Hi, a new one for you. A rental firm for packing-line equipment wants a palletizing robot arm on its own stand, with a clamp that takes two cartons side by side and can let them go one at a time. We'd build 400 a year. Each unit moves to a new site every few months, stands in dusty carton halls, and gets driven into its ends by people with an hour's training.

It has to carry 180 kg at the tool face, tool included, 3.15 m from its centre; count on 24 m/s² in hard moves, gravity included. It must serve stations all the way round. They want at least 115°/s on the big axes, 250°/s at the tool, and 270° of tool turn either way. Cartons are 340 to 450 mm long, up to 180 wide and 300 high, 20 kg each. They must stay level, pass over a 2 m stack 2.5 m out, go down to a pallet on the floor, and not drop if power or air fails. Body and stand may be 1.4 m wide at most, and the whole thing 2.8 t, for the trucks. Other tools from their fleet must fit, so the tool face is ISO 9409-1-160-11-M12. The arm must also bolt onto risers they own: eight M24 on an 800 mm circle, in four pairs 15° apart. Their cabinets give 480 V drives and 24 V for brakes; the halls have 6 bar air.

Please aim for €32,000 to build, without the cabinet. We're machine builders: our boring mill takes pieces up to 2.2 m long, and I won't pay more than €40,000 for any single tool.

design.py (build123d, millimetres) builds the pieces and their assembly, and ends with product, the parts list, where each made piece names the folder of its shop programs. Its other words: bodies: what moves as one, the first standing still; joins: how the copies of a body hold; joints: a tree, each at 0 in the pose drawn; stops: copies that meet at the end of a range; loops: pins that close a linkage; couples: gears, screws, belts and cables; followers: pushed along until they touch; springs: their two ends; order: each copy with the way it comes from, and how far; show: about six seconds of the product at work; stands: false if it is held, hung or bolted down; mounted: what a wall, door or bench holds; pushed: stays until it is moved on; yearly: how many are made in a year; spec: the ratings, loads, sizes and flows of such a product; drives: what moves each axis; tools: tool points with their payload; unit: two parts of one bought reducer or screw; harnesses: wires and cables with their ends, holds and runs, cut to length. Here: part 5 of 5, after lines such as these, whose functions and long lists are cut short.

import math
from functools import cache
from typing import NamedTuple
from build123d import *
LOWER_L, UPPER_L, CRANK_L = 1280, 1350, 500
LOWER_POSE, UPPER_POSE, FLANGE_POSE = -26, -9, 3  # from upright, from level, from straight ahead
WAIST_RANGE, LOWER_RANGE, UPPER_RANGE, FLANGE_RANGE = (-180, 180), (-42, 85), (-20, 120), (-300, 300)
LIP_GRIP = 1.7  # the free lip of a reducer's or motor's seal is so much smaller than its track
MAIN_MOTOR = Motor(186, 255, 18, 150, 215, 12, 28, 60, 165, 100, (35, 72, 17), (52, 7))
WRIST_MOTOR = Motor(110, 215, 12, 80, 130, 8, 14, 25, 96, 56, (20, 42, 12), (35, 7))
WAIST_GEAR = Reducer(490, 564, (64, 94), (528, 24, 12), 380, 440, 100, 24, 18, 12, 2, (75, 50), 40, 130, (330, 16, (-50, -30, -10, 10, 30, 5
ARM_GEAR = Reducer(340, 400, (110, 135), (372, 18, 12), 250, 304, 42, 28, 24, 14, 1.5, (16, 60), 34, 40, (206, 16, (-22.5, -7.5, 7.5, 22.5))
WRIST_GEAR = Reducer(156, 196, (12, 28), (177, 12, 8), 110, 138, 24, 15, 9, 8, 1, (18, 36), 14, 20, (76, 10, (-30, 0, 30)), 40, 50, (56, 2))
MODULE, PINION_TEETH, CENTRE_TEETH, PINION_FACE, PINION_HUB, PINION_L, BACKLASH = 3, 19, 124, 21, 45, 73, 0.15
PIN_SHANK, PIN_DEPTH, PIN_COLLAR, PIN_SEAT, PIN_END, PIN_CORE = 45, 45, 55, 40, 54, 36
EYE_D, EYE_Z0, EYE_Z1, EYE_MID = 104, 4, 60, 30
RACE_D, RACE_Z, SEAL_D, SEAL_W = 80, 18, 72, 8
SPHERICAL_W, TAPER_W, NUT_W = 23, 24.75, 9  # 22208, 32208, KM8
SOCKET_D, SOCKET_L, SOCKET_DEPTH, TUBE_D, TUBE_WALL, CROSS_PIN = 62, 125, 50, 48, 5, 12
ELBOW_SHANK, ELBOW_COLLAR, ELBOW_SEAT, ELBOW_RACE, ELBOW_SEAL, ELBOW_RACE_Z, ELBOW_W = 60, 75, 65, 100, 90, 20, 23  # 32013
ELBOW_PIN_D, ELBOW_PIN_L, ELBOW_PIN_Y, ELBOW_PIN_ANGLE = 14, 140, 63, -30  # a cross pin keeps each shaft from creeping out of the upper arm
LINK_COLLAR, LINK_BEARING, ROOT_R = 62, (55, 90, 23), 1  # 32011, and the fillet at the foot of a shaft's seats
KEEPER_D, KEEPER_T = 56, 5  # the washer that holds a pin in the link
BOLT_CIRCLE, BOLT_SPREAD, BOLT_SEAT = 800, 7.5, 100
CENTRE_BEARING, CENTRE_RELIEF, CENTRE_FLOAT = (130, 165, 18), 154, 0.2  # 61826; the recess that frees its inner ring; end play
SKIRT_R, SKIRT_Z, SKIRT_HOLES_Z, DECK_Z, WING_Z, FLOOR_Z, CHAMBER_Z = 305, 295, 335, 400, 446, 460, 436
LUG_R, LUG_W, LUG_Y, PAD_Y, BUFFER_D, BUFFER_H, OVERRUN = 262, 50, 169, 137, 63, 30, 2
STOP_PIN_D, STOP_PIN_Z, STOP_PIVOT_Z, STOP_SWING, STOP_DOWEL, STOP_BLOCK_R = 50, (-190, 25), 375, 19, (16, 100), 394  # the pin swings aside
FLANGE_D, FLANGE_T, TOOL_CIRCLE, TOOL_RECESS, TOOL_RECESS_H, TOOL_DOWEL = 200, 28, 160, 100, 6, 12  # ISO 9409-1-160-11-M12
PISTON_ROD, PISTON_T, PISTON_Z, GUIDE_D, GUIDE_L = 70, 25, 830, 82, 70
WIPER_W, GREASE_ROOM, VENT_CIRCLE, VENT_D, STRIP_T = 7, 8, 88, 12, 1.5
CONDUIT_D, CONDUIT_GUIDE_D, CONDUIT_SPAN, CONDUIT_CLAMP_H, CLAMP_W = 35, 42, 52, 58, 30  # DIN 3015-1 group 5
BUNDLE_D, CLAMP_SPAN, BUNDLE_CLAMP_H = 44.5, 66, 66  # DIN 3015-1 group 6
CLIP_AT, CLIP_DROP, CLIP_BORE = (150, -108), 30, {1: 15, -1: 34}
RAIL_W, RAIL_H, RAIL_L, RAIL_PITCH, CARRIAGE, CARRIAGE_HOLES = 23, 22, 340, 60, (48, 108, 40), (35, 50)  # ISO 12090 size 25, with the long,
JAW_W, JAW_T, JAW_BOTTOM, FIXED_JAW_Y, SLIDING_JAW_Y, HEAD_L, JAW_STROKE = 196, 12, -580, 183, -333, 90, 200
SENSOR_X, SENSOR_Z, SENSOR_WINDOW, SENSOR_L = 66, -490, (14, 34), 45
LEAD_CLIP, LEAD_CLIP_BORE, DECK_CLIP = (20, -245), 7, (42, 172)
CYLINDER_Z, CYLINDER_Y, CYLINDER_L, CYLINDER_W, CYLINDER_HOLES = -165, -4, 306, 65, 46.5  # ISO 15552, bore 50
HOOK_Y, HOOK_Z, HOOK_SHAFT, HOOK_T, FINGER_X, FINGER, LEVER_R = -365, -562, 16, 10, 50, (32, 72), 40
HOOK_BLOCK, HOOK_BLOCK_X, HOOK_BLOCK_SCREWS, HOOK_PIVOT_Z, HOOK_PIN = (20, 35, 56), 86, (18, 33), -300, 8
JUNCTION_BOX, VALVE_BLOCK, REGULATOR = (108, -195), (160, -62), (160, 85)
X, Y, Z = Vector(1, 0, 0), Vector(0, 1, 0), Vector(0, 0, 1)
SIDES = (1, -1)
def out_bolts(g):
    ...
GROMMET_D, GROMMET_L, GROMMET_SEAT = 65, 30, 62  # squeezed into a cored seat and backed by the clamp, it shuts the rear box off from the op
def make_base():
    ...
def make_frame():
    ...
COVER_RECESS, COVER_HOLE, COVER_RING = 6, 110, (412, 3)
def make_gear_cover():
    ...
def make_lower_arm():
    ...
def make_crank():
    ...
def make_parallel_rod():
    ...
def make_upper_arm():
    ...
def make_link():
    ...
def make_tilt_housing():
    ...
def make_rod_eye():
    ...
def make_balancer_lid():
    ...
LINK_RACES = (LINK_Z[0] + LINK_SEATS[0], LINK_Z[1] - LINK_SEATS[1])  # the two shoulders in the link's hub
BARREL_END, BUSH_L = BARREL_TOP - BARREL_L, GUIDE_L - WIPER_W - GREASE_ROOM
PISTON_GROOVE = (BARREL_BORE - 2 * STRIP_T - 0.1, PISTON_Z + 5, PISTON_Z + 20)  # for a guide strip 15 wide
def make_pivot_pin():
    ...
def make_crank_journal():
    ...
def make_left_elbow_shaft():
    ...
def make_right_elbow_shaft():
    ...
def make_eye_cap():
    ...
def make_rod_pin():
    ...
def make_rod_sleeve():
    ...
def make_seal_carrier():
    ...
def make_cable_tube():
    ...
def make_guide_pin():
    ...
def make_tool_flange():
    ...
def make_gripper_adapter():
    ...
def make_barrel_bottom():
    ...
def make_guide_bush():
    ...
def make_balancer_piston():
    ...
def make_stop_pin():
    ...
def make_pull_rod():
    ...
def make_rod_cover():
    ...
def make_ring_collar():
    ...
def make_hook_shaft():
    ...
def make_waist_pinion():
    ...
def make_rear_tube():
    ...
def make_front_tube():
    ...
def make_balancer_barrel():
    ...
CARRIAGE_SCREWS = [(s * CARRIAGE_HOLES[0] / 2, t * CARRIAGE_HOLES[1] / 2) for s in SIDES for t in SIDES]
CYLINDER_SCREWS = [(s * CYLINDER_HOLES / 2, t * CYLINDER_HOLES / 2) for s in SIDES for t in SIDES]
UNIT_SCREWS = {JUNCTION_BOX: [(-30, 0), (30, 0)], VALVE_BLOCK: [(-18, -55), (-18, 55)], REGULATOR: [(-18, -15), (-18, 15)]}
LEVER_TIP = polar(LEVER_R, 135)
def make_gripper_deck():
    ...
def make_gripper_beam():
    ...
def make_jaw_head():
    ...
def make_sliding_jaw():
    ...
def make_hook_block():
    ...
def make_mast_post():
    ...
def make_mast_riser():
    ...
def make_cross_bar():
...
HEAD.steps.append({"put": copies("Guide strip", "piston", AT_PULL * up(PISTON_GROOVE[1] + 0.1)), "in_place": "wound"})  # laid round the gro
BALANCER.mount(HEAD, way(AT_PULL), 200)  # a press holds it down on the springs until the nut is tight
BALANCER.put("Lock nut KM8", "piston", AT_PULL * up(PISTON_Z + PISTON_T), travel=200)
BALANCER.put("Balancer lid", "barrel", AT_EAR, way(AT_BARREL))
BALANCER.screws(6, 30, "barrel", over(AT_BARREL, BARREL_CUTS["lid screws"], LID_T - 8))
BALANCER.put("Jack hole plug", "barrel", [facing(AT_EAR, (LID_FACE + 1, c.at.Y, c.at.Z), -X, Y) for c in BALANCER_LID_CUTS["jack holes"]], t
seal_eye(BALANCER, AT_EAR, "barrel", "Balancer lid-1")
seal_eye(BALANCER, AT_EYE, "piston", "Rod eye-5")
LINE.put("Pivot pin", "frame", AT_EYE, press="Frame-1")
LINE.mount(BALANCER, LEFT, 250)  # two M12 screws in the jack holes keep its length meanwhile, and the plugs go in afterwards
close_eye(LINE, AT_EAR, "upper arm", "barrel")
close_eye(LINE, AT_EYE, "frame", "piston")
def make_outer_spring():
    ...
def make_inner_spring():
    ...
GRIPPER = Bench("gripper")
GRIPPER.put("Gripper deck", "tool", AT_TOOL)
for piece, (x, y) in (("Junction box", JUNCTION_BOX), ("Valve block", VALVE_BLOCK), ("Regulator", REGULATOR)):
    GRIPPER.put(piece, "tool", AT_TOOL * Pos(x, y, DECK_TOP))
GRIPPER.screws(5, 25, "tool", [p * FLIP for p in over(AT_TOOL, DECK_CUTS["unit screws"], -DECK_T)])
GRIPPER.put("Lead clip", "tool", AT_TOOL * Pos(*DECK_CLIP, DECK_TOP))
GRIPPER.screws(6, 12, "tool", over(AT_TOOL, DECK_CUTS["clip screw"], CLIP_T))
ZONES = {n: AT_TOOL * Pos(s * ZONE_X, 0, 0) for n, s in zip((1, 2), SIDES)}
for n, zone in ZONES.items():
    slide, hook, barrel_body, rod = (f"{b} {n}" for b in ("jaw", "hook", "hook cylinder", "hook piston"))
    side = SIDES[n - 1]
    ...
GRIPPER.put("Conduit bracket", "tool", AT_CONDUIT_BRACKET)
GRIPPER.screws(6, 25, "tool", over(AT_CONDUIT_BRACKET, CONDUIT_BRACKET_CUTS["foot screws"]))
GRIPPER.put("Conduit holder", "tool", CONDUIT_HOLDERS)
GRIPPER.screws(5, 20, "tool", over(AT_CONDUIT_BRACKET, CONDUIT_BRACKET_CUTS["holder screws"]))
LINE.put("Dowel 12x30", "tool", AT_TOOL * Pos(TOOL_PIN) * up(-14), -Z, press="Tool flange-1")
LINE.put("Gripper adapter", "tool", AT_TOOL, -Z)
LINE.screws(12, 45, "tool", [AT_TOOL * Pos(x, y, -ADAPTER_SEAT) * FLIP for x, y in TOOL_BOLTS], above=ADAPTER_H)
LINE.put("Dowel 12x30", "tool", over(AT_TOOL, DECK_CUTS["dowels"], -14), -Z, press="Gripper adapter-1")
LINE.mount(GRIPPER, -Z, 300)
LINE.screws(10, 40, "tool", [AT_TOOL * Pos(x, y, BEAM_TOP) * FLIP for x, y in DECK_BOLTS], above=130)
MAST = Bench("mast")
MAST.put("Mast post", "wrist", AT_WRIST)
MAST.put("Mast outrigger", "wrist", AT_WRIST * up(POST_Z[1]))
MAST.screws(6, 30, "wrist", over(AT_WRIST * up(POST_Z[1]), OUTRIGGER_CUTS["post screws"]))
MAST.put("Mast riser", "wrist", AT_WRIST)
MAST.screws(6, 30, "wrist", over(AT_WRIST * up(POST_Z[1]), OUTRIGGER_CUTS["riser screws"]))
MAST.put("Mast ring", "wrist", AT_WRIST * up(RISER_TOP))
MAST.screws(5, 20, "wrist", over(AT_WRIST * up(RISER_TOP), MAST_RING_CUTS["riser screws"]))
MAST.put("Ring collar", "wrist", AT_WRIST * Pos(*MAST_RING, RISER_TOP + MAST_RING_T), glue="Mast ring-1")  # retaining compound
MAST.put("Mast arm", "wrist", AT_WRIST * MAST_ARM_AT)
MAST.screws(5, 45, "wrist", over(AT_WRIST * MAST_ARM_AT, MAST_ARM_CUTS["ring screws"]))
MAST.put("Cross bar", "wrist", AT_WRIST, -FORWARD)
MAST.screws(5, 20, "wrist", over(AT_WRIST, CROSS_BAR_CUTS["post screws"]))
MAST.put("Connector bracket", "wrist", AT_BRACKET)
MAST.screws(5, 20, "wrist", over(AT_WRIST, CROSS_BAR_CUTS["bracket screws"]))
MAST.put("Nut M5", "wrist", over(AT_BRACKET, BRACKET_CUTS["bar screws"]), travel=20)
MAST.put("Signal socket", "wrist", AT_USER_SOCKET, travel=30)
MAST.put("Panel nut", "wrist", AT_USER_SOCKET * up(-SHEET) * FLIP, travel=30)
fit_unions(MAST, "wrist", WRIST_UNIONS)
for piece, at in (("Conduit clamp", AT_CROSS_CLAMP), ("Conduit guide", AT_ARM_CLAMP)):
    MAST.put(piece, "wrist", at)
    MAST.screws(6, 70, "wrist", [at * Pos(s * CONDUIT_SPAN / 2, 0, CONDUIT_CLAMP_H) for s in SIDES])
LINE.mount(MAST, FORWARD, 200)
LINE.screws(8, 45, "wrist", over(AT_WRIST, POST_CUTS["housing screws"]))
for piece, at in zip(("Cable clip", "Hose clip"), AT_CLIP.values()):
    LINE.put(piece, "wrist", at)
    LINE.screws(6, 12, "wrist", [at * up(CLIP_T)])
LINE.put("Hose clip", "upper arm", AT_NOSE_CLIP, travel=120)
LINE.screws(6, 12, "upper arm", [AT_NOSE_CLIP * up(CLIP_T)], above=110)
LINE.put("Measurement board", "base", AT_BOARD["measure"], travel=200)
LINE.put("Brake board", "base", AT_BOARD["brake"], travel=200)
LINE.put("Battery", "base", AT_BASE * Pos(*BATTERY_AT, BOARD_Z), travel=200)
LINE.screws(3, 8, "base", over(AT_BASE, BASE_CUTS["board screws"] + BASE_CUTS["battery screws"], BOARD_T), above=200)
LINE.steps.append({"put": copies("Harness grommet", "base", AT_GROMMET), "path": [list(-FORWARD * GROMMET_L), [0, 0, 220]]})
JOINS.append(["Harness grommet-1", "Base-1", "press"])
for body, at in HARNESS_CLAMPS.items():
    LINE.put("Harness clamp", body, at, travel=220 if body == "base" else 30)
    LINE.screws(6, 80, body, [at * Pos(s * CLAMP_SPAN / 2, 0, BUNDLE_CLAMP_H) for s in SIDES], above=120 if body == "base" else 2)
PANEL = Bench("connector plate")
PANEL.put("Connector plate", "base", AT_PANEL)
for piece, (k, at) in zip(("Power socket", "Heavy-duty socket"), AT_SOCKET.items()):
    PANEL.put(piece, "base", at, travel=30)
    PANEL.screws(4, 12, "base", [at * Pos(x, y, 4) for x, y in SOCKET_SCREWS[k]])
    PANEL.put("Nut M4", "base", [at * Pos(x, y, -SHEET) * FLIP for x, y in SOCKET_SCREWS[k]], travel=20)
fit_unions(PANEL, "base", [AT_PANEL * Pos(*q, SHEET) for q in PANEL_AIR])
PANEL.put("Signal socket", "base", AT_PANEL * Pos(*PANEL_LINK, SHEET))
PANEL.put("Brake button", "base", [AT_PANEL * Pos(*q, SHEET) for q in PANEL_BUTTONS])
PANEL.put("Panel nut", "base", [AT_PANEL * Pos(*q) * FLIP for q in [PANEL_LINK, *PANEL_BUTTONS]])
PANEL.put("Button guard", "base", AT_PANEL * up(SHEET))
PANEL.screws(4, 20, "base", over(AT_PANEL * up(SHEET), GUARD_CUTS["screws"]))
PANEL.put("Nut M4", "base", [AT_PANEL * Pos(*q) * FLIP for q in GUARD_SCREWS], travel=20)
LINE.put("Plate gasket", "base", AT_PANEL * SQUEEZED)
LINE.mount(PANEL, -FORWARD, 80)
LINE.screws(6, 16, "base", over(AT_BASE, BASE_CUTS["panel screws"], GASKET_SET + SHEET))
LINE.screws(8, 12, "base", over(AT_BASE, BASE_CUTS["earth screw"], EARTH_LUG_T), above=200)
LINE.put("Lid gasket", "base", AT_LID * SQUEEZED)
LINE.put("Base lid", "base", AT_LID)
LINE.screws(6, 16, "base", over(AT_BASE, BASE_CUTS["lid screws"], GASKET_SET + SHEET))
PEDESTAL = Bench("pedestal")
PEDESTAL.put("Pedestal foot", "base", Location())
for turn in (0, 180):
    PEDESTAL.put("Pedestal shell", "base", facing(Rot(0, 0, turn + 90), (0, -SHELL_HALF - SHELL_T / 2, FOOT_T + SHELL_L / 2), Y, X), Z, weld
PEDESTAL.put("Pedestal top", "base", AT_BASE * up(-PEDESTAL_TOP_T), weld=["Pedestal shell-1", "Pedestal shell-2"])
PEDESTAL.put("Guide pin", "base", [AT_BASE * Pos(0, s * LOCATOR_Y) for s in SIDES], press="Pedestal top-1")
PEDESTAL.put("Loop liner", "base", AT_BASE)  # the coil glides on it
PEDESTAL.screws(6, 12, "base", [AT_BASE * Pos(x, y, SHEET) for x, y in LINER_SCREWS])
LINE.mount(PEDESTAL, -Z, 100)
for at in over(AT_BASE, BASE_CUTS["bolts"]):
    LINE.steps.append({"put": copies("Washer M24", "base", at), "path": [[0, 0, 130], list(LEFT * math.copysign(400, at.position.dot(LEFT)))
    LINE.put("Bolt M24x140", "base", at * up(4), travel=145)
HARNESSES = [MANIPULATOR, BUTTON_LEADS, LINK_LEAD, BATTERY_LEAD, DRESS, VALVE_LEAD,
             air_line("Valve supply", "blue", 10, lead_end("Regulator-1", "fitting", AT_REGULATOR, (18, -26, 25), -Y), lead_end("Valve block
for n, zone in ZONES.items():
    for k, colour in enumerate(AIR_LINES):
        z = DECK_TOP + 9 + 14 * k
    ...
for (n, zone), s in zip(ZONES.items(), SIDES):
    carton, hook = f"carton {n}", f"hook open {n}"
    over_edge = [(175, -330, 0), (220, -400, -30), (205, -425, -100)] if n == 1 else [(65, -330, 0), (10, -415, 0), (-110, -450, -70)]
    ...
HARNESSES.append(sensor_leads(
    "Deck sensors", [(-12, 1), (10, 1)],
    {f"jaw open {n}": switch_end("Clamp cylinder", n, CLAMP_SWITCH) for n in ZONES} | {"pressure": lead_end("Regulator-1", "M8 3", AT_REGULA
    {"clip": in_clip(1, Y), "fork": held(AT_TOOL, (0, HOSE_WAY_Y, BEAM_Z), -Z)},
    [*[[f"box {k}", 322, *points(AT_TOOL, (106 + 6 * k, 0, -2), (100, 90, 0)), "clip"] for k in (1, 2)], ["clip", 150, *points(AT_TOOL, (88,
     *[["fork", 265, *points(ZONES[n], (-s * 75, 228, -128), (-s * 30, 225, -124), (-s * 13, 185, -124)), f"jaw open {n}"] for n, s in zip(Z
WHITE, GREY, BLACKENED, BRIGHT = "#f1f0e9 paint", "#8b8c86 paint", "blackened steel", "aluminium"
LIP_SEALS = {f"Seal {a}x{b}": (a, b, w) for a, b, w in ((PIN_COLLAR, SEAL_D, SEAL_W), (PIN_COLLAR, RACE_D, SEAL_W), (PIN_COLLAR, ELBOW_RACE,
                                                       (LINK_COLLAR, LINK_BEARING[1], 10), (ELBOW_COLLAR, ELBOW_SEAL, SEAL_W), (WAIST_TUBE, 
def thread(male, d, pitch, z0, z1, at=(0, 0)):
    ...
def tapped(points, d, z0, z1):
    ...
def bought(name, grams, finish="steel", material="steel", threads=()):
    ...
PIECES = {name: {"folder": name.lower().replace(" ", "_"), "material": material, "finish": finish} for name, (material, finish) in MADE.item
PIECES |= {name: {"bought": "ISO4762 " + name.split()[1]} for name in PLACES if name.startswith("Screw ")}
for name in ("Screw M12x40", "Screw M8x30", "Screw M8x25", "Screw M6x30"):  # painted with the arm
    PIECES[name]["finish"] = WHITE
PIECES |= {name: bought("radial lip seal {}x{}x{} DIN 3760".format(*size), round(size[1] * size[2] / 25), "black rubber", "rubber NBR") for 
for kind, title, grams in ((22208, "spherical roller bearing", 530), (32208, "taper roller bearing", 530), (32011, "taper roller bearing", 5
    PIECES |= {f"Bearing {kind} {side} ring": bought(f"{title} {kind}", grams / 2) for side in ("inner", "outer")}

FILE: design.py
REDUCERS = {"Waist": f"hollow cycloidal reducer 7000 N m, ratio {WAIST_GEAR.ratio:g}, with centre gear and its lower bearing", "Arm": f"cycloidal reducer 7000 N m, ratio {ARM_GEAR.ratio:g}, with input gear", "Wrist": f"cycloidal reducer 600 N m, ratio {WRIST_GEAR.ratio:g}, with input gear"}
for name, g, kilos in (("Waist", WAIST_GEAR, (43, 112, 1.3, 8.5, 4.5, 0.3)), ("Arm", ARM_GEAR, (24, 26, 1.5, 4.3, 3.3, 0.15)), ("Wrist", WRIST_GEAR, (3.1, 2.9, 0.15, 0.35, 0.4, 0.03))):
    parts = ("reducer case", "reducer carrier", "eccentric shaft", "cycloid disc", "main bearing", "output seal")
    PIECES |= {f"{name} {part}": bought(REDUCERS[name], 1000 * kg) for part, kg in zip(parts, kilos)}
    PIECES[f"{name} output seal"] |= {"finish": "black rubber", "material": "rubber FKM"}
    PIECES |= {f"{name} case O-ring": {"bought": f"ORING {g.case - 5}x3"}, f"{name} face O-ring": {"bought": "ORING {}x{}".format(*g.face_ring)}}
    if g is not ARM_GEAR:
        PIECES[f"{name} reducer carrier"] |= {"finish": WHITE, "threads": tapped(out_bolts(g), g.out_bolts[1], 0, 2.2 * g.out_bolts[1])}
        PIECES[f"{name} reducer case"]["finish"] = WHITE
for name, m, title, kilos in (("Main", MAIN_MOTOR, "AC servo motor 480 V, 1.5 N m/A, 35 N m at stall, 85 peak, 22 N m and 7 kW at 3000 rpm, to 4500 rpm, with resolver and 24 V brake", (5.2, 9.5, 6.2, 3.8, 0.2, 0.7, 0.29, 0.016)), ("Wrist", WRIST_MOTOR, "AC servo motor 480 V 1.5 kW 4.8 N m with resolver and 24 V brake", (1.6, 2.5, 1.6, 1, 0.12, 0.45, 0.07, 0.009))):
    PIECES |= {f"{name} motor {part}": bought(title, 1000 * kg) for part, kg in zip(("housing", "stator", "rotor", "brake", "resolver", "cover", "bearing", "seal"), kilos)}
    for part in ("housing", "cover"):
        PIECES[f"{name} motor {part}"] |= {"finish": WHITE, "material": "aluminium"}
    PIECES[f"{name} motor stator"]["finish"] = "copper"
    PIECES[f"{name} motor seal"] |= {"finish": "black rubber", "material": "rubber FKM"}
    PIECES[f"{name} motor rotor"]["threads"] = tapped([(0, 0)], motor_key(m)[2], -m.shaft_l, 20 - m.shaft_l)
    PIECES[f"{name} motor O-ring"] = {"bought": f"ORING {m.spigot - 5}x3"}
CLAMP_CYLINDER, HOOK_CYLINDER, GUIDE = "pneumatic cylinder ISO 15552, bore 50, stroke 200, long rod, with end switch", "round pneumatic cylinder, bore 40, stroke 56, with clevises and end switch", "linear guide size 25, rail 340 with long carriage, 510 N m in pitch"
PIECES |= {
    "Centre gear": bought(REDUCERS["Waist"], 14500),
    "Waist centre bearing": bought(REDUCERS["Waist"], 930),
    "Arm input gear": bought(REDUCERS["Arm"], 520),
    "Wrist input gear": bought(REDUCERS["Wrist"], 70),
    "Pinion washer": bought("shaft end washer 8.4x36x3", 22),
    "Keeper washer": bought(f"shaft end washer 13x{KEEPER_D}x{KEEPER_T}", 90, WHITE),
    "Stop dowel": bought("slotted spring pin ISO 8752 {}x{}".format(*STOP_DOWEL), 95, BLACKENED, "spring steel"),
    "Seal 70x82": bought(f"metal-cased rod wiper {PISTON_ROD}x{GUIDE_D}x{WIPER_W}", 25, "black rubber", "rubber NBR"),
    "Guide strip": bought("PTFE-bronze guide strip 15x1.5, cut to length from the roll", 42, "bronze", "PTFE") | {"flexible": True},
    "Breather": bought("sintered breather plug M10x1", 10, WHITE, "brass", [thread(True, 10, 1, 0, -8)]),
    "Grease nipple": bought("grease nipple DIN 71412 A M8x1", 5, "zinc steel", threads=[thread(True, 8, 1, 0, -5.5)]),
    "Carton sensor": bought("diffuse photoelectric sensor M12x1 with lock nut, 24 V PNP", 30, material="brass", threads=[thread(True, 12, 1, 0, -JAW_T)]),
    "Lead clip": bought(f"P-clip DIN 3016, {LEAD_CLIP_BORE} mm", 8, "zinc steel"),
    "Lock nut KM8": bought("lock nut KM8 M40x1.5", 85, threads=[thread(False, PIN_SEAT, 1.5, 0, NUT_W)]),
    "Lock nut KM13": bought("lock nut KM13 M65x2", 200, threads=[thread(False, ELBOW_SEAT, 2, 0, 12)]),
    "End cover": bought("end cover VK 80x10", 45, WHITE, "rubber NBR"),
    "Buffer": bought(f"polyurethane buffer {BUFFER_D}x{BUFFER_H} with M10 stud", 130, WHITE, "polyurethane", [thread(True, 10, 1.5, 0, -16)]),
    "Cover O-ring": {"bought": "ORING {}x{}".format(*COVER_RING)},
    "Oil plug": bought("screw plug M16x1.5 with bonded seal", 50, WHITE, threads=[thread(True, 16, 1.5, 0, -14)]),
    **{name: bought("taper plug DIN 906 M16x1.5", 12, WHITE, threads=[thread(True, 16, 1.5, 0, -10)]) for name in ("Waist oil plug", "Flush oil plug")},
    "Wrist oil plug": bought("taper plug DIN 906 M10x1", 4, WHITE, threads=[thread(True, 10, 1, 0, -8)]),
    "Drain coupling": bought("oil drain coupling M16x1.5 with cap", 120, "black plastic", threads=[thread(True, 16, 1.5, 0, -14)]),
    "Jack hole plug": bought("plastic screw plug M12", 3, "white plastic", "PA6", [thread(True, 12, 1.75, 0, -12)]),
    "Bolt M24x140": {"bought": "ISO4017 M24x140", "finish": BLACKENED},
    "Washer M24": {"bought": "ISO7089 M24", "finish": BLACKENED},
    "Cross pin": bought("slotted spring pin ISO 8752 12x60", 32, BLACKENED, "spring steel"),
    "Elbow cross pin": bought(f"slotted spring pin ISO 8752 {ELBOW_PIN_D}x{ELBOW_PIN_L}", 105, BLACKENED, "spring steel"),
    "Dowel 10x24": {"bought": "ISO2338 10x24"},
    "Dowel 12x30": {"bought": "ISO2338 12x30"},
    "Clevis pin": bought("headed clevis pin 8x28 with groove", 13, "zinc steel"),
    "E-clip": {"bought": f"DIN6799 {CLIP_GROOVE}"},
    "Nut M4": {"bought": "ISO4032 M4"},
    "Nut M5": {"bought": "ISO4032 M5"},
    "Guide rail": bought(GUIDE, 1090),
    "Guide carriage": bought(GUIDE, 750, threads=tapped(CARRIAGE_SCREWS, 6, CARRIAGE[2], CARRIAGE[2] - 9)),
    "Clamp cylinder": bought(CLAMP_CYLINDER, 1700, BRIGHT, "aluminium", tapped(CYLINDER_SCREWS, 8, 0, -16) + tapped(CYLINDER_SCREWS, 8, -CYLINDER_L, 16 - CYLINDER_L)),
    "Clamp piston": bought(CLAMP_CYLINDER, 1050, "chrome", threads=[thread(True, 16, 1.5, CLAMP_ROD_L + 26, CLAMP_ROD_L)]),
    "Piston rod nut": {"bought": "ISO4035 M16x1.5"},
    "Hook cylinder": bought(HOOK_CYLINDER, 480, BRIGHT, "aluminium"),
    "Hook piston": bought(HOOK_CYLINDER, 300, "chrome"),
    "Junction box": bought("junction box 105x85x90 IP67 with terminals and a CAN module of eight inputs", 550, "black plastic", "PC", tapped(UNIT_SCREWS[JUNCTION_BOX], 5, 0, 12)),
    "Valve block": bought("valve block of four 5/2 solenoid valves 24 V 1 W, each on a double pilot check plate", 1400, "#232a4d plastic", "aluminium", tapped(UNIT_SCREWS[VALVE_BLOCK], 5, 0, 12)),
    "Regulator": bought("pressure regulator G3/8, 10 bar, with non-return valve, gauge and pressure switch", 520, "dark grey plastic", "aluminium", tapped(UNIT_SCREWS[REGULATOR], 5, 0, 12)),
    "Battery": bought("lithium battery pack 7.2 V 5.2 Ah with fuse, in holder", 100, "dark grey plastic", "ABS"),
    "Harness clamp": bought(f"block clamp DIN 3015-1 group 6, {BUNDLE_D} mm", 110, "black plastic", "PP"),
    "Harness grommet": bought(f"split sealing plug {GROMMET_D}x{GROMMET_L} for a bundle of {BUNDLE_D} mm, IP67", 60, "black rubber", "rubber NBR"),
    "Conduit clamp": bought(f"block clamp DIN 3015-1 group 5, {CONDUIT_D} mm", 65, "black plastic", "PP"),
    "Conduit guide": bought(f"block clamp DIN 3015-1 group 5, {CONDUIT_GUIDE_D} mm, in which the conduit slides", 55, "black plastic", "PP"),
    "Cable clip": bought(f"P-clip DIN 3016, {CLIP_BORE[1]} mm", 12, "zinc steel"),
    "Hose clip": bought(f"P-clip DIN 3016, {CLIP_BORE[-1]} mm", 20, "zinc steel"),
    "Conduit holder": bought(f"conduit holder {CONDUIT_D} mm", 30, "black plastic", "PA6", tapped([(0, s * 8) for s in SIDES], 5, 0, 12)),
    "Power socket": bought("heavy-duty bulkhead socket, size 16B, with three modules of 4 x 40 A 830 V and one of 8 x 16 A 500 V", 280, "grey paint", "aluminium"),
    "Heavy-duty socket": bought("heavy-duty bulkhead socket, size 10B, 10 x 16 A", 190, "grey paint", "aluminium"),
    "Signal socket": bought("M12 panel socket, 8 pins", 25, material="brass", threads=[thread(True, BUTTON_D, 1, 0, -16)]),
    "Brake button": bought("push button 16 mm IP67, 24 V 3 A", 12, "black plastic", "PA6", [thread(True, BUTTON_D, 1, 0, -28)]),
    "Panel nut": bought("panel nut M16x1", 3, material="brass", threads=[thread(False, BUTTON_D, 1, 0, 3)]),
    "Air union": bought("bulkhead union M22x1.5, 24 degree seat", 110, "brass", "brass", [thread(True, AIR_THREAD, 1.5, 0, -24)]),
    "Union nut": bought("bulkhead nut M22x1.5", 15, "brass", "brass", [thread(False, AIR_THREAD, 1.5, 0, 7)]),
}

# ======== Motion
MAIN_TORQUE, WRIST_TORQUE, EFFICIENCY = (35, 85), (4.8, 14), 0.85  # N m at the motor: without end at stall, and peak
SPUR_RATIO = CENTRE_TEETH / PINION_TEETH
MID_LOWER, MID_UPPER = sum(UPPER_RANGE) / 2 - LOWER_POSE, sum(LOWER_RANGE) / 2 - UPPER_POSE  # the arms stay 20 to 160 degrees apart


def joint(name, on, moves, at, axis, limits=None, pose=0, kind="hinge", **more):
    return {"name": name, "type": kind, "on": on, "moves": moves, "at": list(at.position), "axis": list(axis)} | ({"range": [v - pose for v in limits]} if limits else {}) | more


def loop(a, b, at, axis=LEFT):
    return {"between": [a, b], "at": list(at.position), "axis": list(axis)}


def servo(axis, motor, copy, torque, ratio, speed):
    rated, peak = (round(t * ratio * EFFICIENCY, -1) for t in torque)
    return {"joint": f"axis {axis}", "by": [f"{motor} motor stator-{copy}", f"{motor} motor rotor-{copy}"], "rated": rated, "peak": peak, "speed": speed, "brake": True}


def pose(waist, lower, upper, flange, jaws, hooks, seconds):
    return {"move": {"axis 1": waist, "axis 2": lower - LOWER_POSE, "axis 3": upper - UPPER_POSE, "axis 4": flange - FLANGE_POSE} | {f"clamp {n}": jaws for n in ZONES} | {f"hook stroke {n}": hooks for n in ZONES}, "seconds": seconds}


EYE_CENTRE = up(EYE_MID)

JOINTS = [
    joint("axis 1", "base", "frame", AT_WAIST_GEAR * up(WAIST_GEAR.foot), Z, WAIST_RANGE),
    joint("stop pin", "frame", "stop pin", AT_STOP, way(AT_STOP, X), (-STOP_SWING, STOP_SWING)),
    joint("axis 2", "frame", "lower arm", AT_SHOULDER, LEFT, LOWER_RANGE, LOWER_POSE, after={"axis 3": MID_UPPER}),
    joint("axis 3", "frame", "crank", AT_SHOULDER, LEFT, UPPER_RANGE, UPPER_POSE, after={"axis 2": MID_LOWER}),
    # The pivots without a drive or range swing only as far as the loops take them
    joint("elbow", "lower arm", "upper arm", AT_ELBOW, LEFT),
    joint("rod foot", "crank", "parallel rod", AT_ROD, LEFT),
    joint("link pivot", "upper arm", "link", AT_HUB * up(sum(LINK_RACES) / 2), LEFT),
    joint("rear rod pivot", "frame", "rear rod", AT_REAR_PIN * EYE_CENTRE, LEFT),
    joint("front rod pivot", "link", "front rod", AT_LINK_FRONT * EYE_CENTRE, LEFT),
    joint("wrist pivot", "upper arm", "wrist", AT_WRIST, LEFT),
    joint("axis 4", "wrist", "tool", AT_TOOL * up(FLANGE_T + WRIST_GEAR.foot), Z, FLANGE_RANGE, FLANGE_POSE),
    joint("balancer pivot", "upper arm", "barrel", AT_BARREL, LEFT),
    joint("balancer stroke", "barrel", "piston", AT_BARREL * up(BARREL_END), -way(AT_BARREL), (SPRING_L - 524, SPRING_L - 260), kind="slide"),
    joint("centre gear", "frame", "centre gear", AT_BASE * up(CHAMBER_Z), Z),
    *[joint(f"rotor {axis}", "wrist" if axis == 4 else "frame", f"rotor {axis}", at, way(at)) for axis, at in sorted(AT_MOTOR.items())],
]
LOOPS = [loop("parallel rod", "upper arm", AT_ROD * up(LOWER_L)), loop("rear rod", "link", AT_LINK_REAR * EYE_CENTRE), loop("front rod", "wrist", AT_FRONT_PIN * EYE_CENTRE), loop("piston", "frame", AT_PULL)]
DRIVES = [servo(1, "Main", MOTOR_COPY[1], MAIN_TORQUE, WAIST_GEAR.ratio * SPUR_RATIO, 130), servo(2, "Main", MOTOR_COPY[2], MAIN_TORQUE, ARM_GEAR.ratio, 130), servo(3, "Main", MOTOR_COPY[3], MAIN_TORQUE, ARM_GEAR.ratio, 130), servo(4, "Wrist", 1, WRIST_TORQUE, WRIST_GEAR.ratio, 300)]
STOPS = [{"joint": "stop pin", "at": s * STOP_SWING, "between": ["Stop pin-1", "Frame-1"]} for s in SIDES]
for n, zone in ZONES.items():
    across, top = way(zone, X), zone * Pos(0, HOOK_Y + LEVER_TIP[0], HOOK_PIVOT_Z)
    JOINTS += [
        joint(f"clamp {n}", "tool", f"jaw {n}", zone * Pos(0, SLIDING_JAW_Y, CYLINDER_Z), way(zone, Y), (0, JAW_STROKE), kind="slide"),
        joint(f"hook {n}", f"jaw {n}", f"hook {n}", zone * Pos(0, HOOK_Y, HOOK_Z), across),
        joint(f"hook cylinder {n}", f"jaw {n}", f"hook cylinder {n}", top, across),
        joint(f"hook stroke {n}", f"hook cylinder {n}", f"hook piston {n}", top, -Z, (0, HOOK_STROKE), kind="slide"),
    ]
    LOOPS.append(loop(f"hook piston {n}", f"hook {n}", top * up(-HOOK_CYLINDER_L), across))
    for name, kind, stroke, newtons in (("clamp", "Clamp", JAW_STROKE, 990), ("hook stroke", "Hook", HOOK_STROKE, 750)):  # at 6 bar
        pair = [f"{kind} cylinder-{n}", f"{kind} piston-{n}"]
        DRIVES.append({"joint": f"{name} {n}", "by": pair, "rated": newtons, "peak": newtons, "speed": 500})
        STOPS += [{"joint": f"{name} {n}", "at": end, "between": pair} for end in (0, stroke)]


def placed(name, piece):
    return [place * piece for place in PLACES[name]]


if __name__ == "__main__":
    assembly = Compound(children=[
        *placed("Pedestal foot", make_pedestal_foot()),  # Pedestal foot
        *placed("Pedestal shell", make_pedestal_shell()),  # Pedestal shell
        *placed("Pedestal top", make_pedestal_top()),  # Pedestal top
        *placed("Guide pin", make_guide_pin()),  # Guide pin
        *placed("Loop liner", make_loop_liner()),  # Loop liner
        *placed("Base", make_base()),  # Base
        *placed("Sync plate", make_sync_plate()),  # Sync plate
        *placed("Button guard", make_button_guard()),  # Button guard
        *placed("Stop pin", make_stop_pin()),  # Stop pin
        *placed("Base lid", make_base_lid()),  # Base lid
        *placed("Connector plate", make_connector_plate()),  # Connector plate
        *placed("Lid gasket", make_lid_gasket()),  # Lid gasket
        *placed("Plate gasket", make_plate_gasket()),  # Plate gasket
        *placed("Cable tube", make_cable_tube()),  # Cable tube
        *placed("Frame", make_frame()),  # Frame
        *placed("Waist pinion", make_waist_pinion()),  # Waist pinion
        *placed("Gear cover", make_gear_cover()),  # Gear cover
        *placed("Lower arm", make_lower_arm()),  # Lower arm
        *placed("Crank", make_crank()),  # Crank
        *placed("Crank journal", make_crank_journal()),  # Crank journal
        *placed("Parallel rod", make_parallel_rod()),  # Parallel rod
        *placed("Rod pin", make_rod_pin()),  # Rod pin
        *placed("Rod sleeve", make_rod_sleeve()),  # Rod sleeve
        *placed("Seal carrier", make_seal_carrier()),  # Seal carrier
        *placed("Upper arm", make_upper_arm()),  # Upper arm
        *placed("Left elbow shaft", make_left_elbow_shaft()),  # Left elbow shaft
        *placed("Right elbow shaft", make_right_elbow_shaft()),  # Right elbow shaft
        *placed("Link", make_link()),  # Link
        *placed("Pivot pin", make_pivot_pin()),  # Pivot pin
        *placed("Rod eye", make_rod_eye()),  # Rod eye
        *placed("Eye cap", make_eye_cap()),  # Eye cap
        *placed("Rear tube", make_rear_tube()),  # Rear tube
        *placed("Front tube", make_front_tube()),  # Front tube
        *placed("Tilt housing", make_tilt_housing()),  # Tilt housing
        *placed("Tool flange", make_tool_flange()),  # Tool flange
        *placed("Balancer barrel", make_balancer_barrel()),  # Balancer barrel
        *placed("Barrel bottom", make_barrel_bottom()),  # Barrel bottom
        *placed("Balancer lid", make_balancer_lid()),  # Balancer lid
        *placed("Guide bush", make_guide_bush()),  # Guide bush
        *placed("Balancer piston", make_balancer_piston()),  # Balancer piston
        *placed("Pull rod", make_pull_rod()),  # Pull rod
        *placed("Rod cover", make_rod_cover()),  # Rod cover
        *placed("Outer spring", make_outer_spring()),  # Outer spring
        *placed("Inner spring", make_inner_spring()),  # Inner spring
        *placed("Measurement board", make_measurement_board()),  # Measurement board
        *placed("Brake board", make_brake_board()),  # Brake board
        *placed("Gripper adapter", make_gripper_adapter()),  # Gripper adapter
        *placed("Gripper deck", make_gripper_deck()),  # Gripper deck
        *placed("Gripper beam", make_gripper_beam()),  # Gripper beam
        *placed("Fixed jaw", make_fixed_jaw()),  # Fixed jaw
        *placed("Sliding jaw", make_sliding_jaw()),  # Sliding jaw
        *placed("Jaw head", make_jaw_head()),  # Jaw head
        *placed("Gusset", make_gusset()),  # Gusset
        *placed("Jaw pad", make_jaw_pad()),  # Jaw pad
        *placed("Cylinder foot", make_cylinder_foot()),  # Cylinder foot
        *placed("Hook shaft", make_hook_shaft()),  # Hook shaft
        *placed("Hook lever", make_hook_lever()),  # Hook lever
        *placed("Hook finger", make_hook_finger()),  # Hook finger
        *placed("Hook block", make_hook_block()),  # Hook block
        *placed("Cylinder lug", make_cylinder_lug()),  # Cylinder lug
        *placed("Conduit bracket", make_conduit_bracket()),  # Conduit bracket
        *placed("Mast post", make_mast_post()),  # Mast post
        *placed("Mast outrigger", make_mast_outrigger()),  # Mast outrigger
        *placed("Mast riser", make_mast_riser()),  # Mast riser
        *placed("Mast ring", make_mast_ring()),  # Mast ring
        *placed("Ring collar", make_ring_collar()),  # Ring collar
        *placed("Mast arm", make_mast_arm()),  # Mast arm
        *placed("Cross bar", make_cross_bar()),  # Cross bar
        *placed("Connector bracket", make_connector_bracket()),  # Connector bracket
        *placed("Waist reducer case", make_gear_case(WAIST_GEAR)),  # Waist reducer case
        *placed("Waist reducer carrier", make_gear_carrier(WAIST_GEAR)),  # Waist reducer carrier
        *placed("Waist eccentric shaft", make_gear_crank(WAIST_GEAR)),  # Waist eccentric shaft
        *placed("Waist cycloid disc", make_gear_disc(WAIST_GEAR)),  # Waist cycloid disc
        *placed("Waist main bearing", make_ball_bearing(WAIST_GEAR.carrier, WAIST_GEAR.ring, WAIST_GEAR.race)),  # Waist main bearing
        *placed("Waist output seal", make_lip_seal(WAIST_GEAR.carrier - LIP_GRIP, WAIST_GEAR.ring, 6)),  # Waist output seal
        *placed("Arm reducer case", make_gear_case(ARM_GEAR)),  # Arm reducer case
        *placed("Arm reducer carrier", make_gear_carrier(ARM_GEAR)),  # Arm reducer carrier
        *placed("Arm eccentric shaft", make_gear_crank(ARM_GEAR)),  # Arm eccentric shaft
        *placed("Arm cycloid disc", make_gear_disc(ARM_GEAR)),  # Arm cycloid disc
        *placed("Arm main bearing", make_ball_bearing(ARM_GEAR.carrier, ARM_GEAR.ring, ARM_GEAR.race)),  # Arm main bearing
        *placed("Arm output seal", make_lip_seal(ARM_GEAR.carrier - LIP_GRIP, ARM_GEAR.ring, 6)),  # Arm output seal
        *placed("Wrist reducer case", make_gear_case(WRIST_GEAR)),  # Wrist reducer case
        *placed("Wrist reducer carrier", make_gear_carrier(WRIST_GEAR)),  # Wrist reducer carrier
        *placed("Wrist eccentric shaft", make_gear_crank(WRIST_GEAR)),  # Wrist eccentric shaft
        *placed("Wrist cycloid disc", make_gear_disc(WRIST_GEAR)),  # Wrist cycloid disc
        *placed("Wrist main bearing", make_ball_bearing(WRIST_GEAR.carrier, WRIST_GEAR.ring, WRIST_GEAR.race)),  # Wrist main bearing
        *placed("Wrist output seal", make_lip_seal(WRIST_GEAR.carrier - LIP_GRIP, WRIST_GEAR.ring, 6)),  # Wrist output seal
        *placed("Main motor housing", make_motor_housing(MAIN_MOTOR)),  # Main motor housing
        *placed("Main motor stator", make_motor_stator(MAIN_MOTOR)),  # Main motor stator
        *placed("Main motor rotor", make_motor_rotor(MAIN_MOTOR)),  # Main motor rotor
        *placed("Main motor brake", make_motor_brake(MAIN_MOTOR)),  # Main motor brake
        *placed("Main motor cover", make_motor_cover(MAIN_MOTOR)),  # Main motor cover
        *placed("Main motor resolver", make_resolver(MAIN_MOTOR)),  # Main motor resolver
        *placed("Main motor bearing", make_ball_bearing(*MAIN_MOTOR.bearing)),  # Main motor bearing
        *placed("Main motor seal", make_lip_seal(MAIN_MOTOR.bearing[0] - LIP_GRIP, *MAIN_MOTOR.seal)),  # Main motor seal
        *placed("Main motor O-ring", make_o_ring(MAIN_MOTOR.spigot - 5, 3)),  # Main motor O-ring
        *placed("Wrist motor housing", make_motor_housing(WRIST_MOTOR)),  # Wrist motor housing
        *placed("Wrist motor stator", make_motor_stator(WRIST_MOTOR)),  # Wrist motor stator
        *placed("Wrist motor rotor", make_motor_rotor(WRIST_MOTOR)),  # Wrist motor rotor
        *placed("Wrist motor brake", make_motor_brake(WRIST_MOTOR)),  # Wrist motor brake
        *placed("Wrist motor cover", make_motor_cover(WRIST_MOTOR)),  # Wrist motor cover
        *placed("Wrist motor resolver", make_resolver(WRIST_MOTOR)),  # Wrist motor resolver
        *placed("Wrist motor bearing", make_ball_bearing(*WRIST_MOTOR.bearing)),  # Wrist motor bearing
        *placed("Wrist motor seal", make_lip_seal(WRIST_MOTOR.bearing[0] - LIP_GRIP, *WRIST_MOTOR.seal)),  # Wrist motor seal
        *placed("Wrist motor O-ring", make_o_ring(WRIST_MOTOR.spigot - 5, 3)),  # Wrist motor O-ring
        *placed("Bearing 22208 inner ring", make_race(PIN_SEAT, RACE_D, SPHERICAL_W, "spherical", False)),  # Bearing 22208 inner ring
        *placed("Bearing 22208 outer ring", make_race(PIN_SEAT, RACE_D, SPHERICAL_W, "spherical", True)),  # Bearing 22208 outer ring
        *placed("Bearing 32208 inner ring", make_race(PIN_SEAT, RACE_D, TAPER_W, "taper", False)),  # Bearing 32208 inner ring
        *placed("Bearing 32208 outer ring", make_race(PIN_SEAT, RACE_D, TAPER_W, "taper", True)),  # Bearing 32208 outer ring
        *placed("Bearing 32011 inner ring", make_race(*LINK_BEARING, "taper", False)),  # Bearing 32011 inner ring
        *placed("Bearing 32011 outer ring", make_race(*LINK_BEARING, "taper", True)),  # Bearing 32011 outer ring
        *placed("Bearing 32013 inner ring", make_race(ELBOW_SEAT, ELBOW_RACE, ELBOW_W, "taper", False)),  # Bearing 32013 inner ring
        *placed("Bearing 32013 outer ring", make_race(ELBOW_SEAT, ELBOW_RACE, ELBOW_W, "taper", True)),  # Bearing 32013 outer ring
        *placed("Bearing 61826 inner ring", make_race(*CENTRE_BEARING, "ball", False)),  # Bearing 61826 inner ring
        *placed("Bearing 61826 outer ring", make_race(*CENTRE_BEARING, "ball", True)),  # Bearing 61826 outer ring
        *placed("Centre gear", make_centre_gear()),  # Centre gear
        *placed("Waist centre bearing", make_ball_bearing(*CENTRE_BEARING)),  # Waist centre bearing
        *placed("Arm input gear", make_input_gear(ARM_GEAR, MAIN_MOTOR)),  # Arm input gear
        *placed("Wrist input gear", make_input_gear(WRIST_GEAR, WRIST_MOTOR)),  # Wrist input gear
        *placed("Pinion washer", make_ring(8.4, 36, 3)),  # Pinion washer
        *placed("Keeper washer", make_ring(13, KEEPER_D, KEEPER_T)),  # Keeper washer
        *placed("Stop dowel", make_spring_pin(*STOP_DOWEL)),  # Stop dowel
        *placed("Guide strip", make_ring(PISTON_GROOVE[0], PISTON_GROOVE[0] + 2 * STRIP_T, 14.8)),  # Guide strip
        *placed("Breather", make_hex(14, 5, 10, 8, 5)),  # Breather
        *placed("Grease nipple", make_hex(9, 3, 8, 5.5, 2, (6.5, 7))),  # Grease nipple
        *placed("Carton sensor", make_hex(17, 4, 12, JAW_T, neck=(12, SENSOR_L - JAW_T - 4))),  # Carton sensor
        *placed("Lead clip", make_p_clip(LEAD_CLIP_BORE)),  # Lead clip
        *placed("Lock nut KM8", make_lock_nut(PIN_SEAT, 58, NUT_W)),  # Lock nut KM8
        *placed("Lock nut KM13", make_lock_nut(ELBOW_SEAT, 85, 12)),  # Lock nut KM13
        *placed("End cover", make_end_cover()),  # End cover
        *placed("Buffer", make_buffer()),  # Buffer
        *placed("Oil plug", make_hex(22, 9, 16, 14)),  # Oil plug
        *placed("Drain coupling", make_hex(30, 12, 16, 14, neck=(30, 24))),  # Drain coupling
        *placed("Jack hole plug", make_hex(17, 5, 12, 12)),  # Jack hole plug
        *placed("Bolt M24x140", make_hex(36, 15, 24, 140)),  # Bolt M24x140
        *placed("Washer M24", make_ring(25, 44, 4)),  # Washer M24
        *placed("Cross pin", make_spring_pin(CROSS_PIN, 60)),  # Cross pin
        *placed("Elbow cross pin", make_spring_pin(ELBOW_PIN_D, ELBOW_PIN_L)),  # Elbow cross pin
        *placed("Dowel 10x24", make_dowel(10, 24)),  # Dowel 10x24
        *placed("Dowel 12x30", make_dowel(TOOL_DOWEL, 30)),  # Dowel 12x30
        *placed("Clevis pin", make_clevis_pin()),  # Clevis pin
        *placed("Guide rail", make_rail()),  # Guide rail
        *placed("Guide carriage", make_carriage()),  # Guide carriage
        *placed("Piston rod nut", make_hex(24, 8, bore=16)),  # Piston rod nut
        *placed("Conduit clamp", make_clamp(CONDUIT_D, CONDUIT_SPAN, CONDUIT_CLAMP_H)),  # Conduit clamp
        *placed("Harness clamp", make_clamp(BUNDLE_D, CLAMP_SPAN, BUNDLE_CLAMP_H)),  # Harness clamp
        *placed("Harness grommet", make_harness_grommet()),  # Harness grommet
        *placed("Power socket", make_heavy_socket("power")),  # Power socket
        *placed("Heavy-duty socket", make_heavy_socket("user")),  # Heavy-duty socket
        *placed("Air union", make_hex(27, 8, AIR_THREAD, 24, 10, (20, 14))),  # Air union
        *placed("Union nut", make_hex(27, 7, bore=AIR_THREAD)),  # Union nut
        *placed("Signal socket", make_panel_part(24, 18, 16)),  # Signal socket
        *placed("Brake button", make_panel_part(20, 7, 28)),  # Brake button
        *placed("Panel nut", make_hex(19, 3, bore=BUTTON_D)),  # Panel nut
        *placed("Clamp cylinder", make_clamp_cylinder()),  # Clamp cylinder
        *placed("Clamp piston", make_clamp_piston()),  # Clamp piston
        *placed("Hook cylinder", make_hook_cylinder()),  # Hook cylinder
        *placed("Hook piston", make_hook_piston()),  # Hook piston
        *placed("Junction box", make_junction_box()),  # Junction box
        *placed("Valve block", make_valve_block()),  # Valve block
        *placed("Regulator", make_regulator()),  # Regulator

        *placed("Battery", make_battery()),  # Battery
        *placed("Conduit holder", make_conduit_holder()),  # Conduit holder
        *placed("Cable clip", make_p_clip(CLIP_BORE[1])),  # Cable clip
        *placed("Hose clip", make_p_clip(CLIP_BORE[-1])),  # Hose clip
        *placed("Conduit guide", make_clamp(CONDUIT_GUIDE_D, CONDUIT_SPAN, CONDUIT_CLAMP_H)),  # Conduit guide
        *placed("Waist case O-ring", make_o_ring(WAIST_GEAR.case - 5, 3)),  # Waist case O-ring
        *placed("Waist face O-ring", make_o_ring(*WAIST_GEAR.face_ring)),  # Waist face O-ring
        *placed("Arm case O-ring", make_o_ring(ARM_GEAR.case - 5, 3)),  # Arm case O-ring
        *placed("Arm face O-ring", make_o_ring(*ARM_GEAR.face_ring)),  # Arm face O-ring
        *placed("Wrist case O-ring", make_o_ring(WRIST_GEAR.case - 5, 3)),  # Wrist case O-ring
        *placed("Wrist face O-ring", make_o_ring(*WRIST_GEAR.face_ring)),  # Wrist face O-ring
        *placed("Cover O-ring", make_o_ring(*COVER_RING)),  # Cover O-ring
        *placed("Waist oil plug", make_pipe_plug(16, 10, 8)),  # Waist oil plug
        *placed("Flush oil plug", make_pipe_plug(16, 10, 8)),  # Flush oil plug
        *placed("Wrist oil plug", make_pipe_plug(10, 8, 5)),  # Wrist oil plug
        *placed("E-clip", make_e_clip()),  # E-clip
        *placed("Nut M4", make_hex(7, 3.2, bore=4)),  # Nut M4
        *placed("Nut M5", make_hex(8, 4.7, bore=5)),  # Nut M5
        *placed("Screw M3x8", make_screw(3, 8)),  # Screw M3x8
        *placed("Screw M4x12", make_screw(4, 12)),  # Screw M4x12
        *placed("Screw M4x20", make_screw(4, 20)),  # Screw M4x20
        *placed("Screw M5x16", make_screw(5, 16)),  # Screw M5x16
        *placed("Screw M5x20", make_screw(5, 20)),  # Screw M5x20
        *placed("Screw M5x25", make_screw(5, 25)),  # Screw M5x25
        *placed("Screw M5x45", make_screw(5, 45)),  # Screw M5x45
        *placed("Screw M6x12", make_screw(6, 12)),  # Screw M6x12
        *placed("Screw M6x16", make_screw(6, 16)),  # Screw M6x16
        *placed("Screw M6x20", make_screw(6, 20)),  # Screw M6x20
        *placed("Screw M6x25", make_screw(6, 25)),  # Screw M6x25
        *placed("Screw M6x30", make_screw(6, 30)),  # Screw M6x30
        *placed("Screw M6x70", make_screw(6, 70)),  # Screw M6x70
        *placed("Screw M6x80", make_screw(6, 80)),  # Screw M6x80
        *placed("Screw M8x12", make_screw(8, 12)),  # Screw M8x12
        *placed("Screw M8x16", make_screw(8, 16)),  # Screw M8x16
        *placed("Screw M8x25", make_screw(8, 25)),  # Screw M8x25
        *placed("Screw M8x30", make_screw(8, 30)),  # Screw M8x30
        *placed("Screw M8x35", make_screw(8, 35)),  # Screw M8x35
        *placed("Screw M8x40", make_screw(8, 40)),  # Screw M8x40
        *placed("Screw M8x45", make_screw(8, 45)),  # Screw M8x45
        *placed("Screw M10x30", make_screw(10, 30)),  # Screw M10x30
        *placed("Screw M10x40", make_screw(10, 40)),  # Screw M10x40
        *placed("Screw M12x35", make_screw(12, 35)),  # Screw M12x35
        *placed("Screw M12x40", make_screw(12, 40)),  # Screw M12x40
        *placed("Screw M12x45", make_screw(12, 45)),  # Screw M12x45
        *placed("Screw M12x120", make_screw(12, 120)),  # Screw M12x120
        *placed("Screw M16x60", make_screw(16, 60)),  # Screw M16x60
        *placed("Screw M16x150", make_screw(16, 150)),  # Screw M16x150
        *placed("Seal 55x72", make_lip_seal(*LIP_SEALS["Seal 55x72"])),  # Seal 55x72
        *placed("Seal 55x80", make_lip_seal(*LIP_SEALS["Seal 55x80"])),  # Seal 55x80
        *placed("Seal 55x100", make_lip_seal(*LIP_SEALS["Seal 55x100"])),  # Seal 55x100
        *placed("Seal 62x90", make_lip_seal(*LIP_SEALS["Seal 62x90"])),  # Seal 62x90
        *placed("Seal 62x100", make_lip_seal(*LIP_SEALS["Seal 62x100"])),  # Seal 62x100
        *placed("Seal 70x82", make_lip_seal(PISTON_ROD, GUIDE_D, WIPER_W)),  # Seal 70x82
        *placed("Seal 75x90", make_lip_seal(*LIP_SEALS["Seal 75x90"])),  # Seal 75x90
        *placed("Seal 120x150", make_lip_seal(*LIP_SEALS["Seal 120x150"])),  # Seal 120x150
    ])

product = {
    "name": "Four-axis palletizing robot with carton clamp",
    "yearly": 400,
    "pieces": PIECES,
    "bodies": BODIES,
    "joins": JOINS,
    "joints": JOINTS,
    "loops": LOOPS,
    "stops": STOPS,
    "followers": [{"joint": "stop pin", "between": ["Stop pin-1", "Base-1"], "pushed": True}],
    "drives": DRIVES,
    "couples": [
        {"follows": "centre gear", "drive": "axis 1", "ratio": -WAIST_GEAR.ratio, "between": ["Centre gear-1", "Waist eccentric shaft-1"], "unit": True},
        {"follows": "rotor 1", "drive": "centre gear", "ratio": -SPUR_RATIO, "between": ["Waist pinion-1", "Centre gear-1"]},
        {"follows": "rotor 2", "drive": "axis 2", "ratio": ARM_GEAR.ratio, "between": ["Arm input gear-1", "Arm eccentric shaft-1"], "unit": True},
        {"follows": "rotor 3", "drive": "axis 3", "ratio": -ARM_GEAR.ratio, "between": ["Arm input gear-2", "Arm eccentric shaft-4"], "unit": True},
        {"follows": "rotor 4", "drive": "axis 4", "ratio": WRIST_GEAR.ratio, "between": ["Wrist input gear-1", "Wrist eccentric shaft-1"], "unit": True},
    ],
    "springs": [{"copy": copy, "from": ["barrel", list(spot(AT_BARREL, 0, 0, SPRING_SEAT))], "to": ["piston", list(spot(AT_PULL, 0, 0, PISTON_Z))]} for copy in ("Outer spring-1", "Inner spring-1")],
    "tools": [{"on": "Tool flange-1", "at": list(AT_TOOL.position), "payload_kg": 180}],  # the rating at the flange; the clamp counts toward it
    "harnesses": HARNESSES,
    "order": LINE.steps,
    "show": [
        pose(0, 30, 62, 3, 0, 0, 1.2), pose(0, 30, 62, 3, 150, 0, 0.4), pose(0, 30, 62, 3, 150, HOOK_STROKE, 0.3), pose(0, 15, 30, 3, 150, HOOK_STROKE, 0.6),
        pose(95, 45, 25, 93, 150, HOOK_STROKE, 1.2), pose(95, 62, 50, 93, 150, 0, 0.6), pose(95, 62, 50, 93, 0, 0, 0.4), pose(0, LOWER_POSE, UPPER_POSE, FLANGE_POSE, 0, 0, 1.5),
    ],
    "stands": False,
    "mounted": ["Pedestal foot-1"],  # its eight M24 floor anchors are left out
    "spec": {
        "grams": 2385000,
        "loads": [{"on": "Tool flange-1", "newtons": 4320, "way": [0, 0, -1], "at": list(AT_TOOL.position)}],  # 180 kg at 24 m/s2
        "mates": [["Tool flange-1", f"PCD {TOOL_CIRCLE}"], ["Base-1", f"PCD {BOLT_CIRCLE}"]],
    },
}
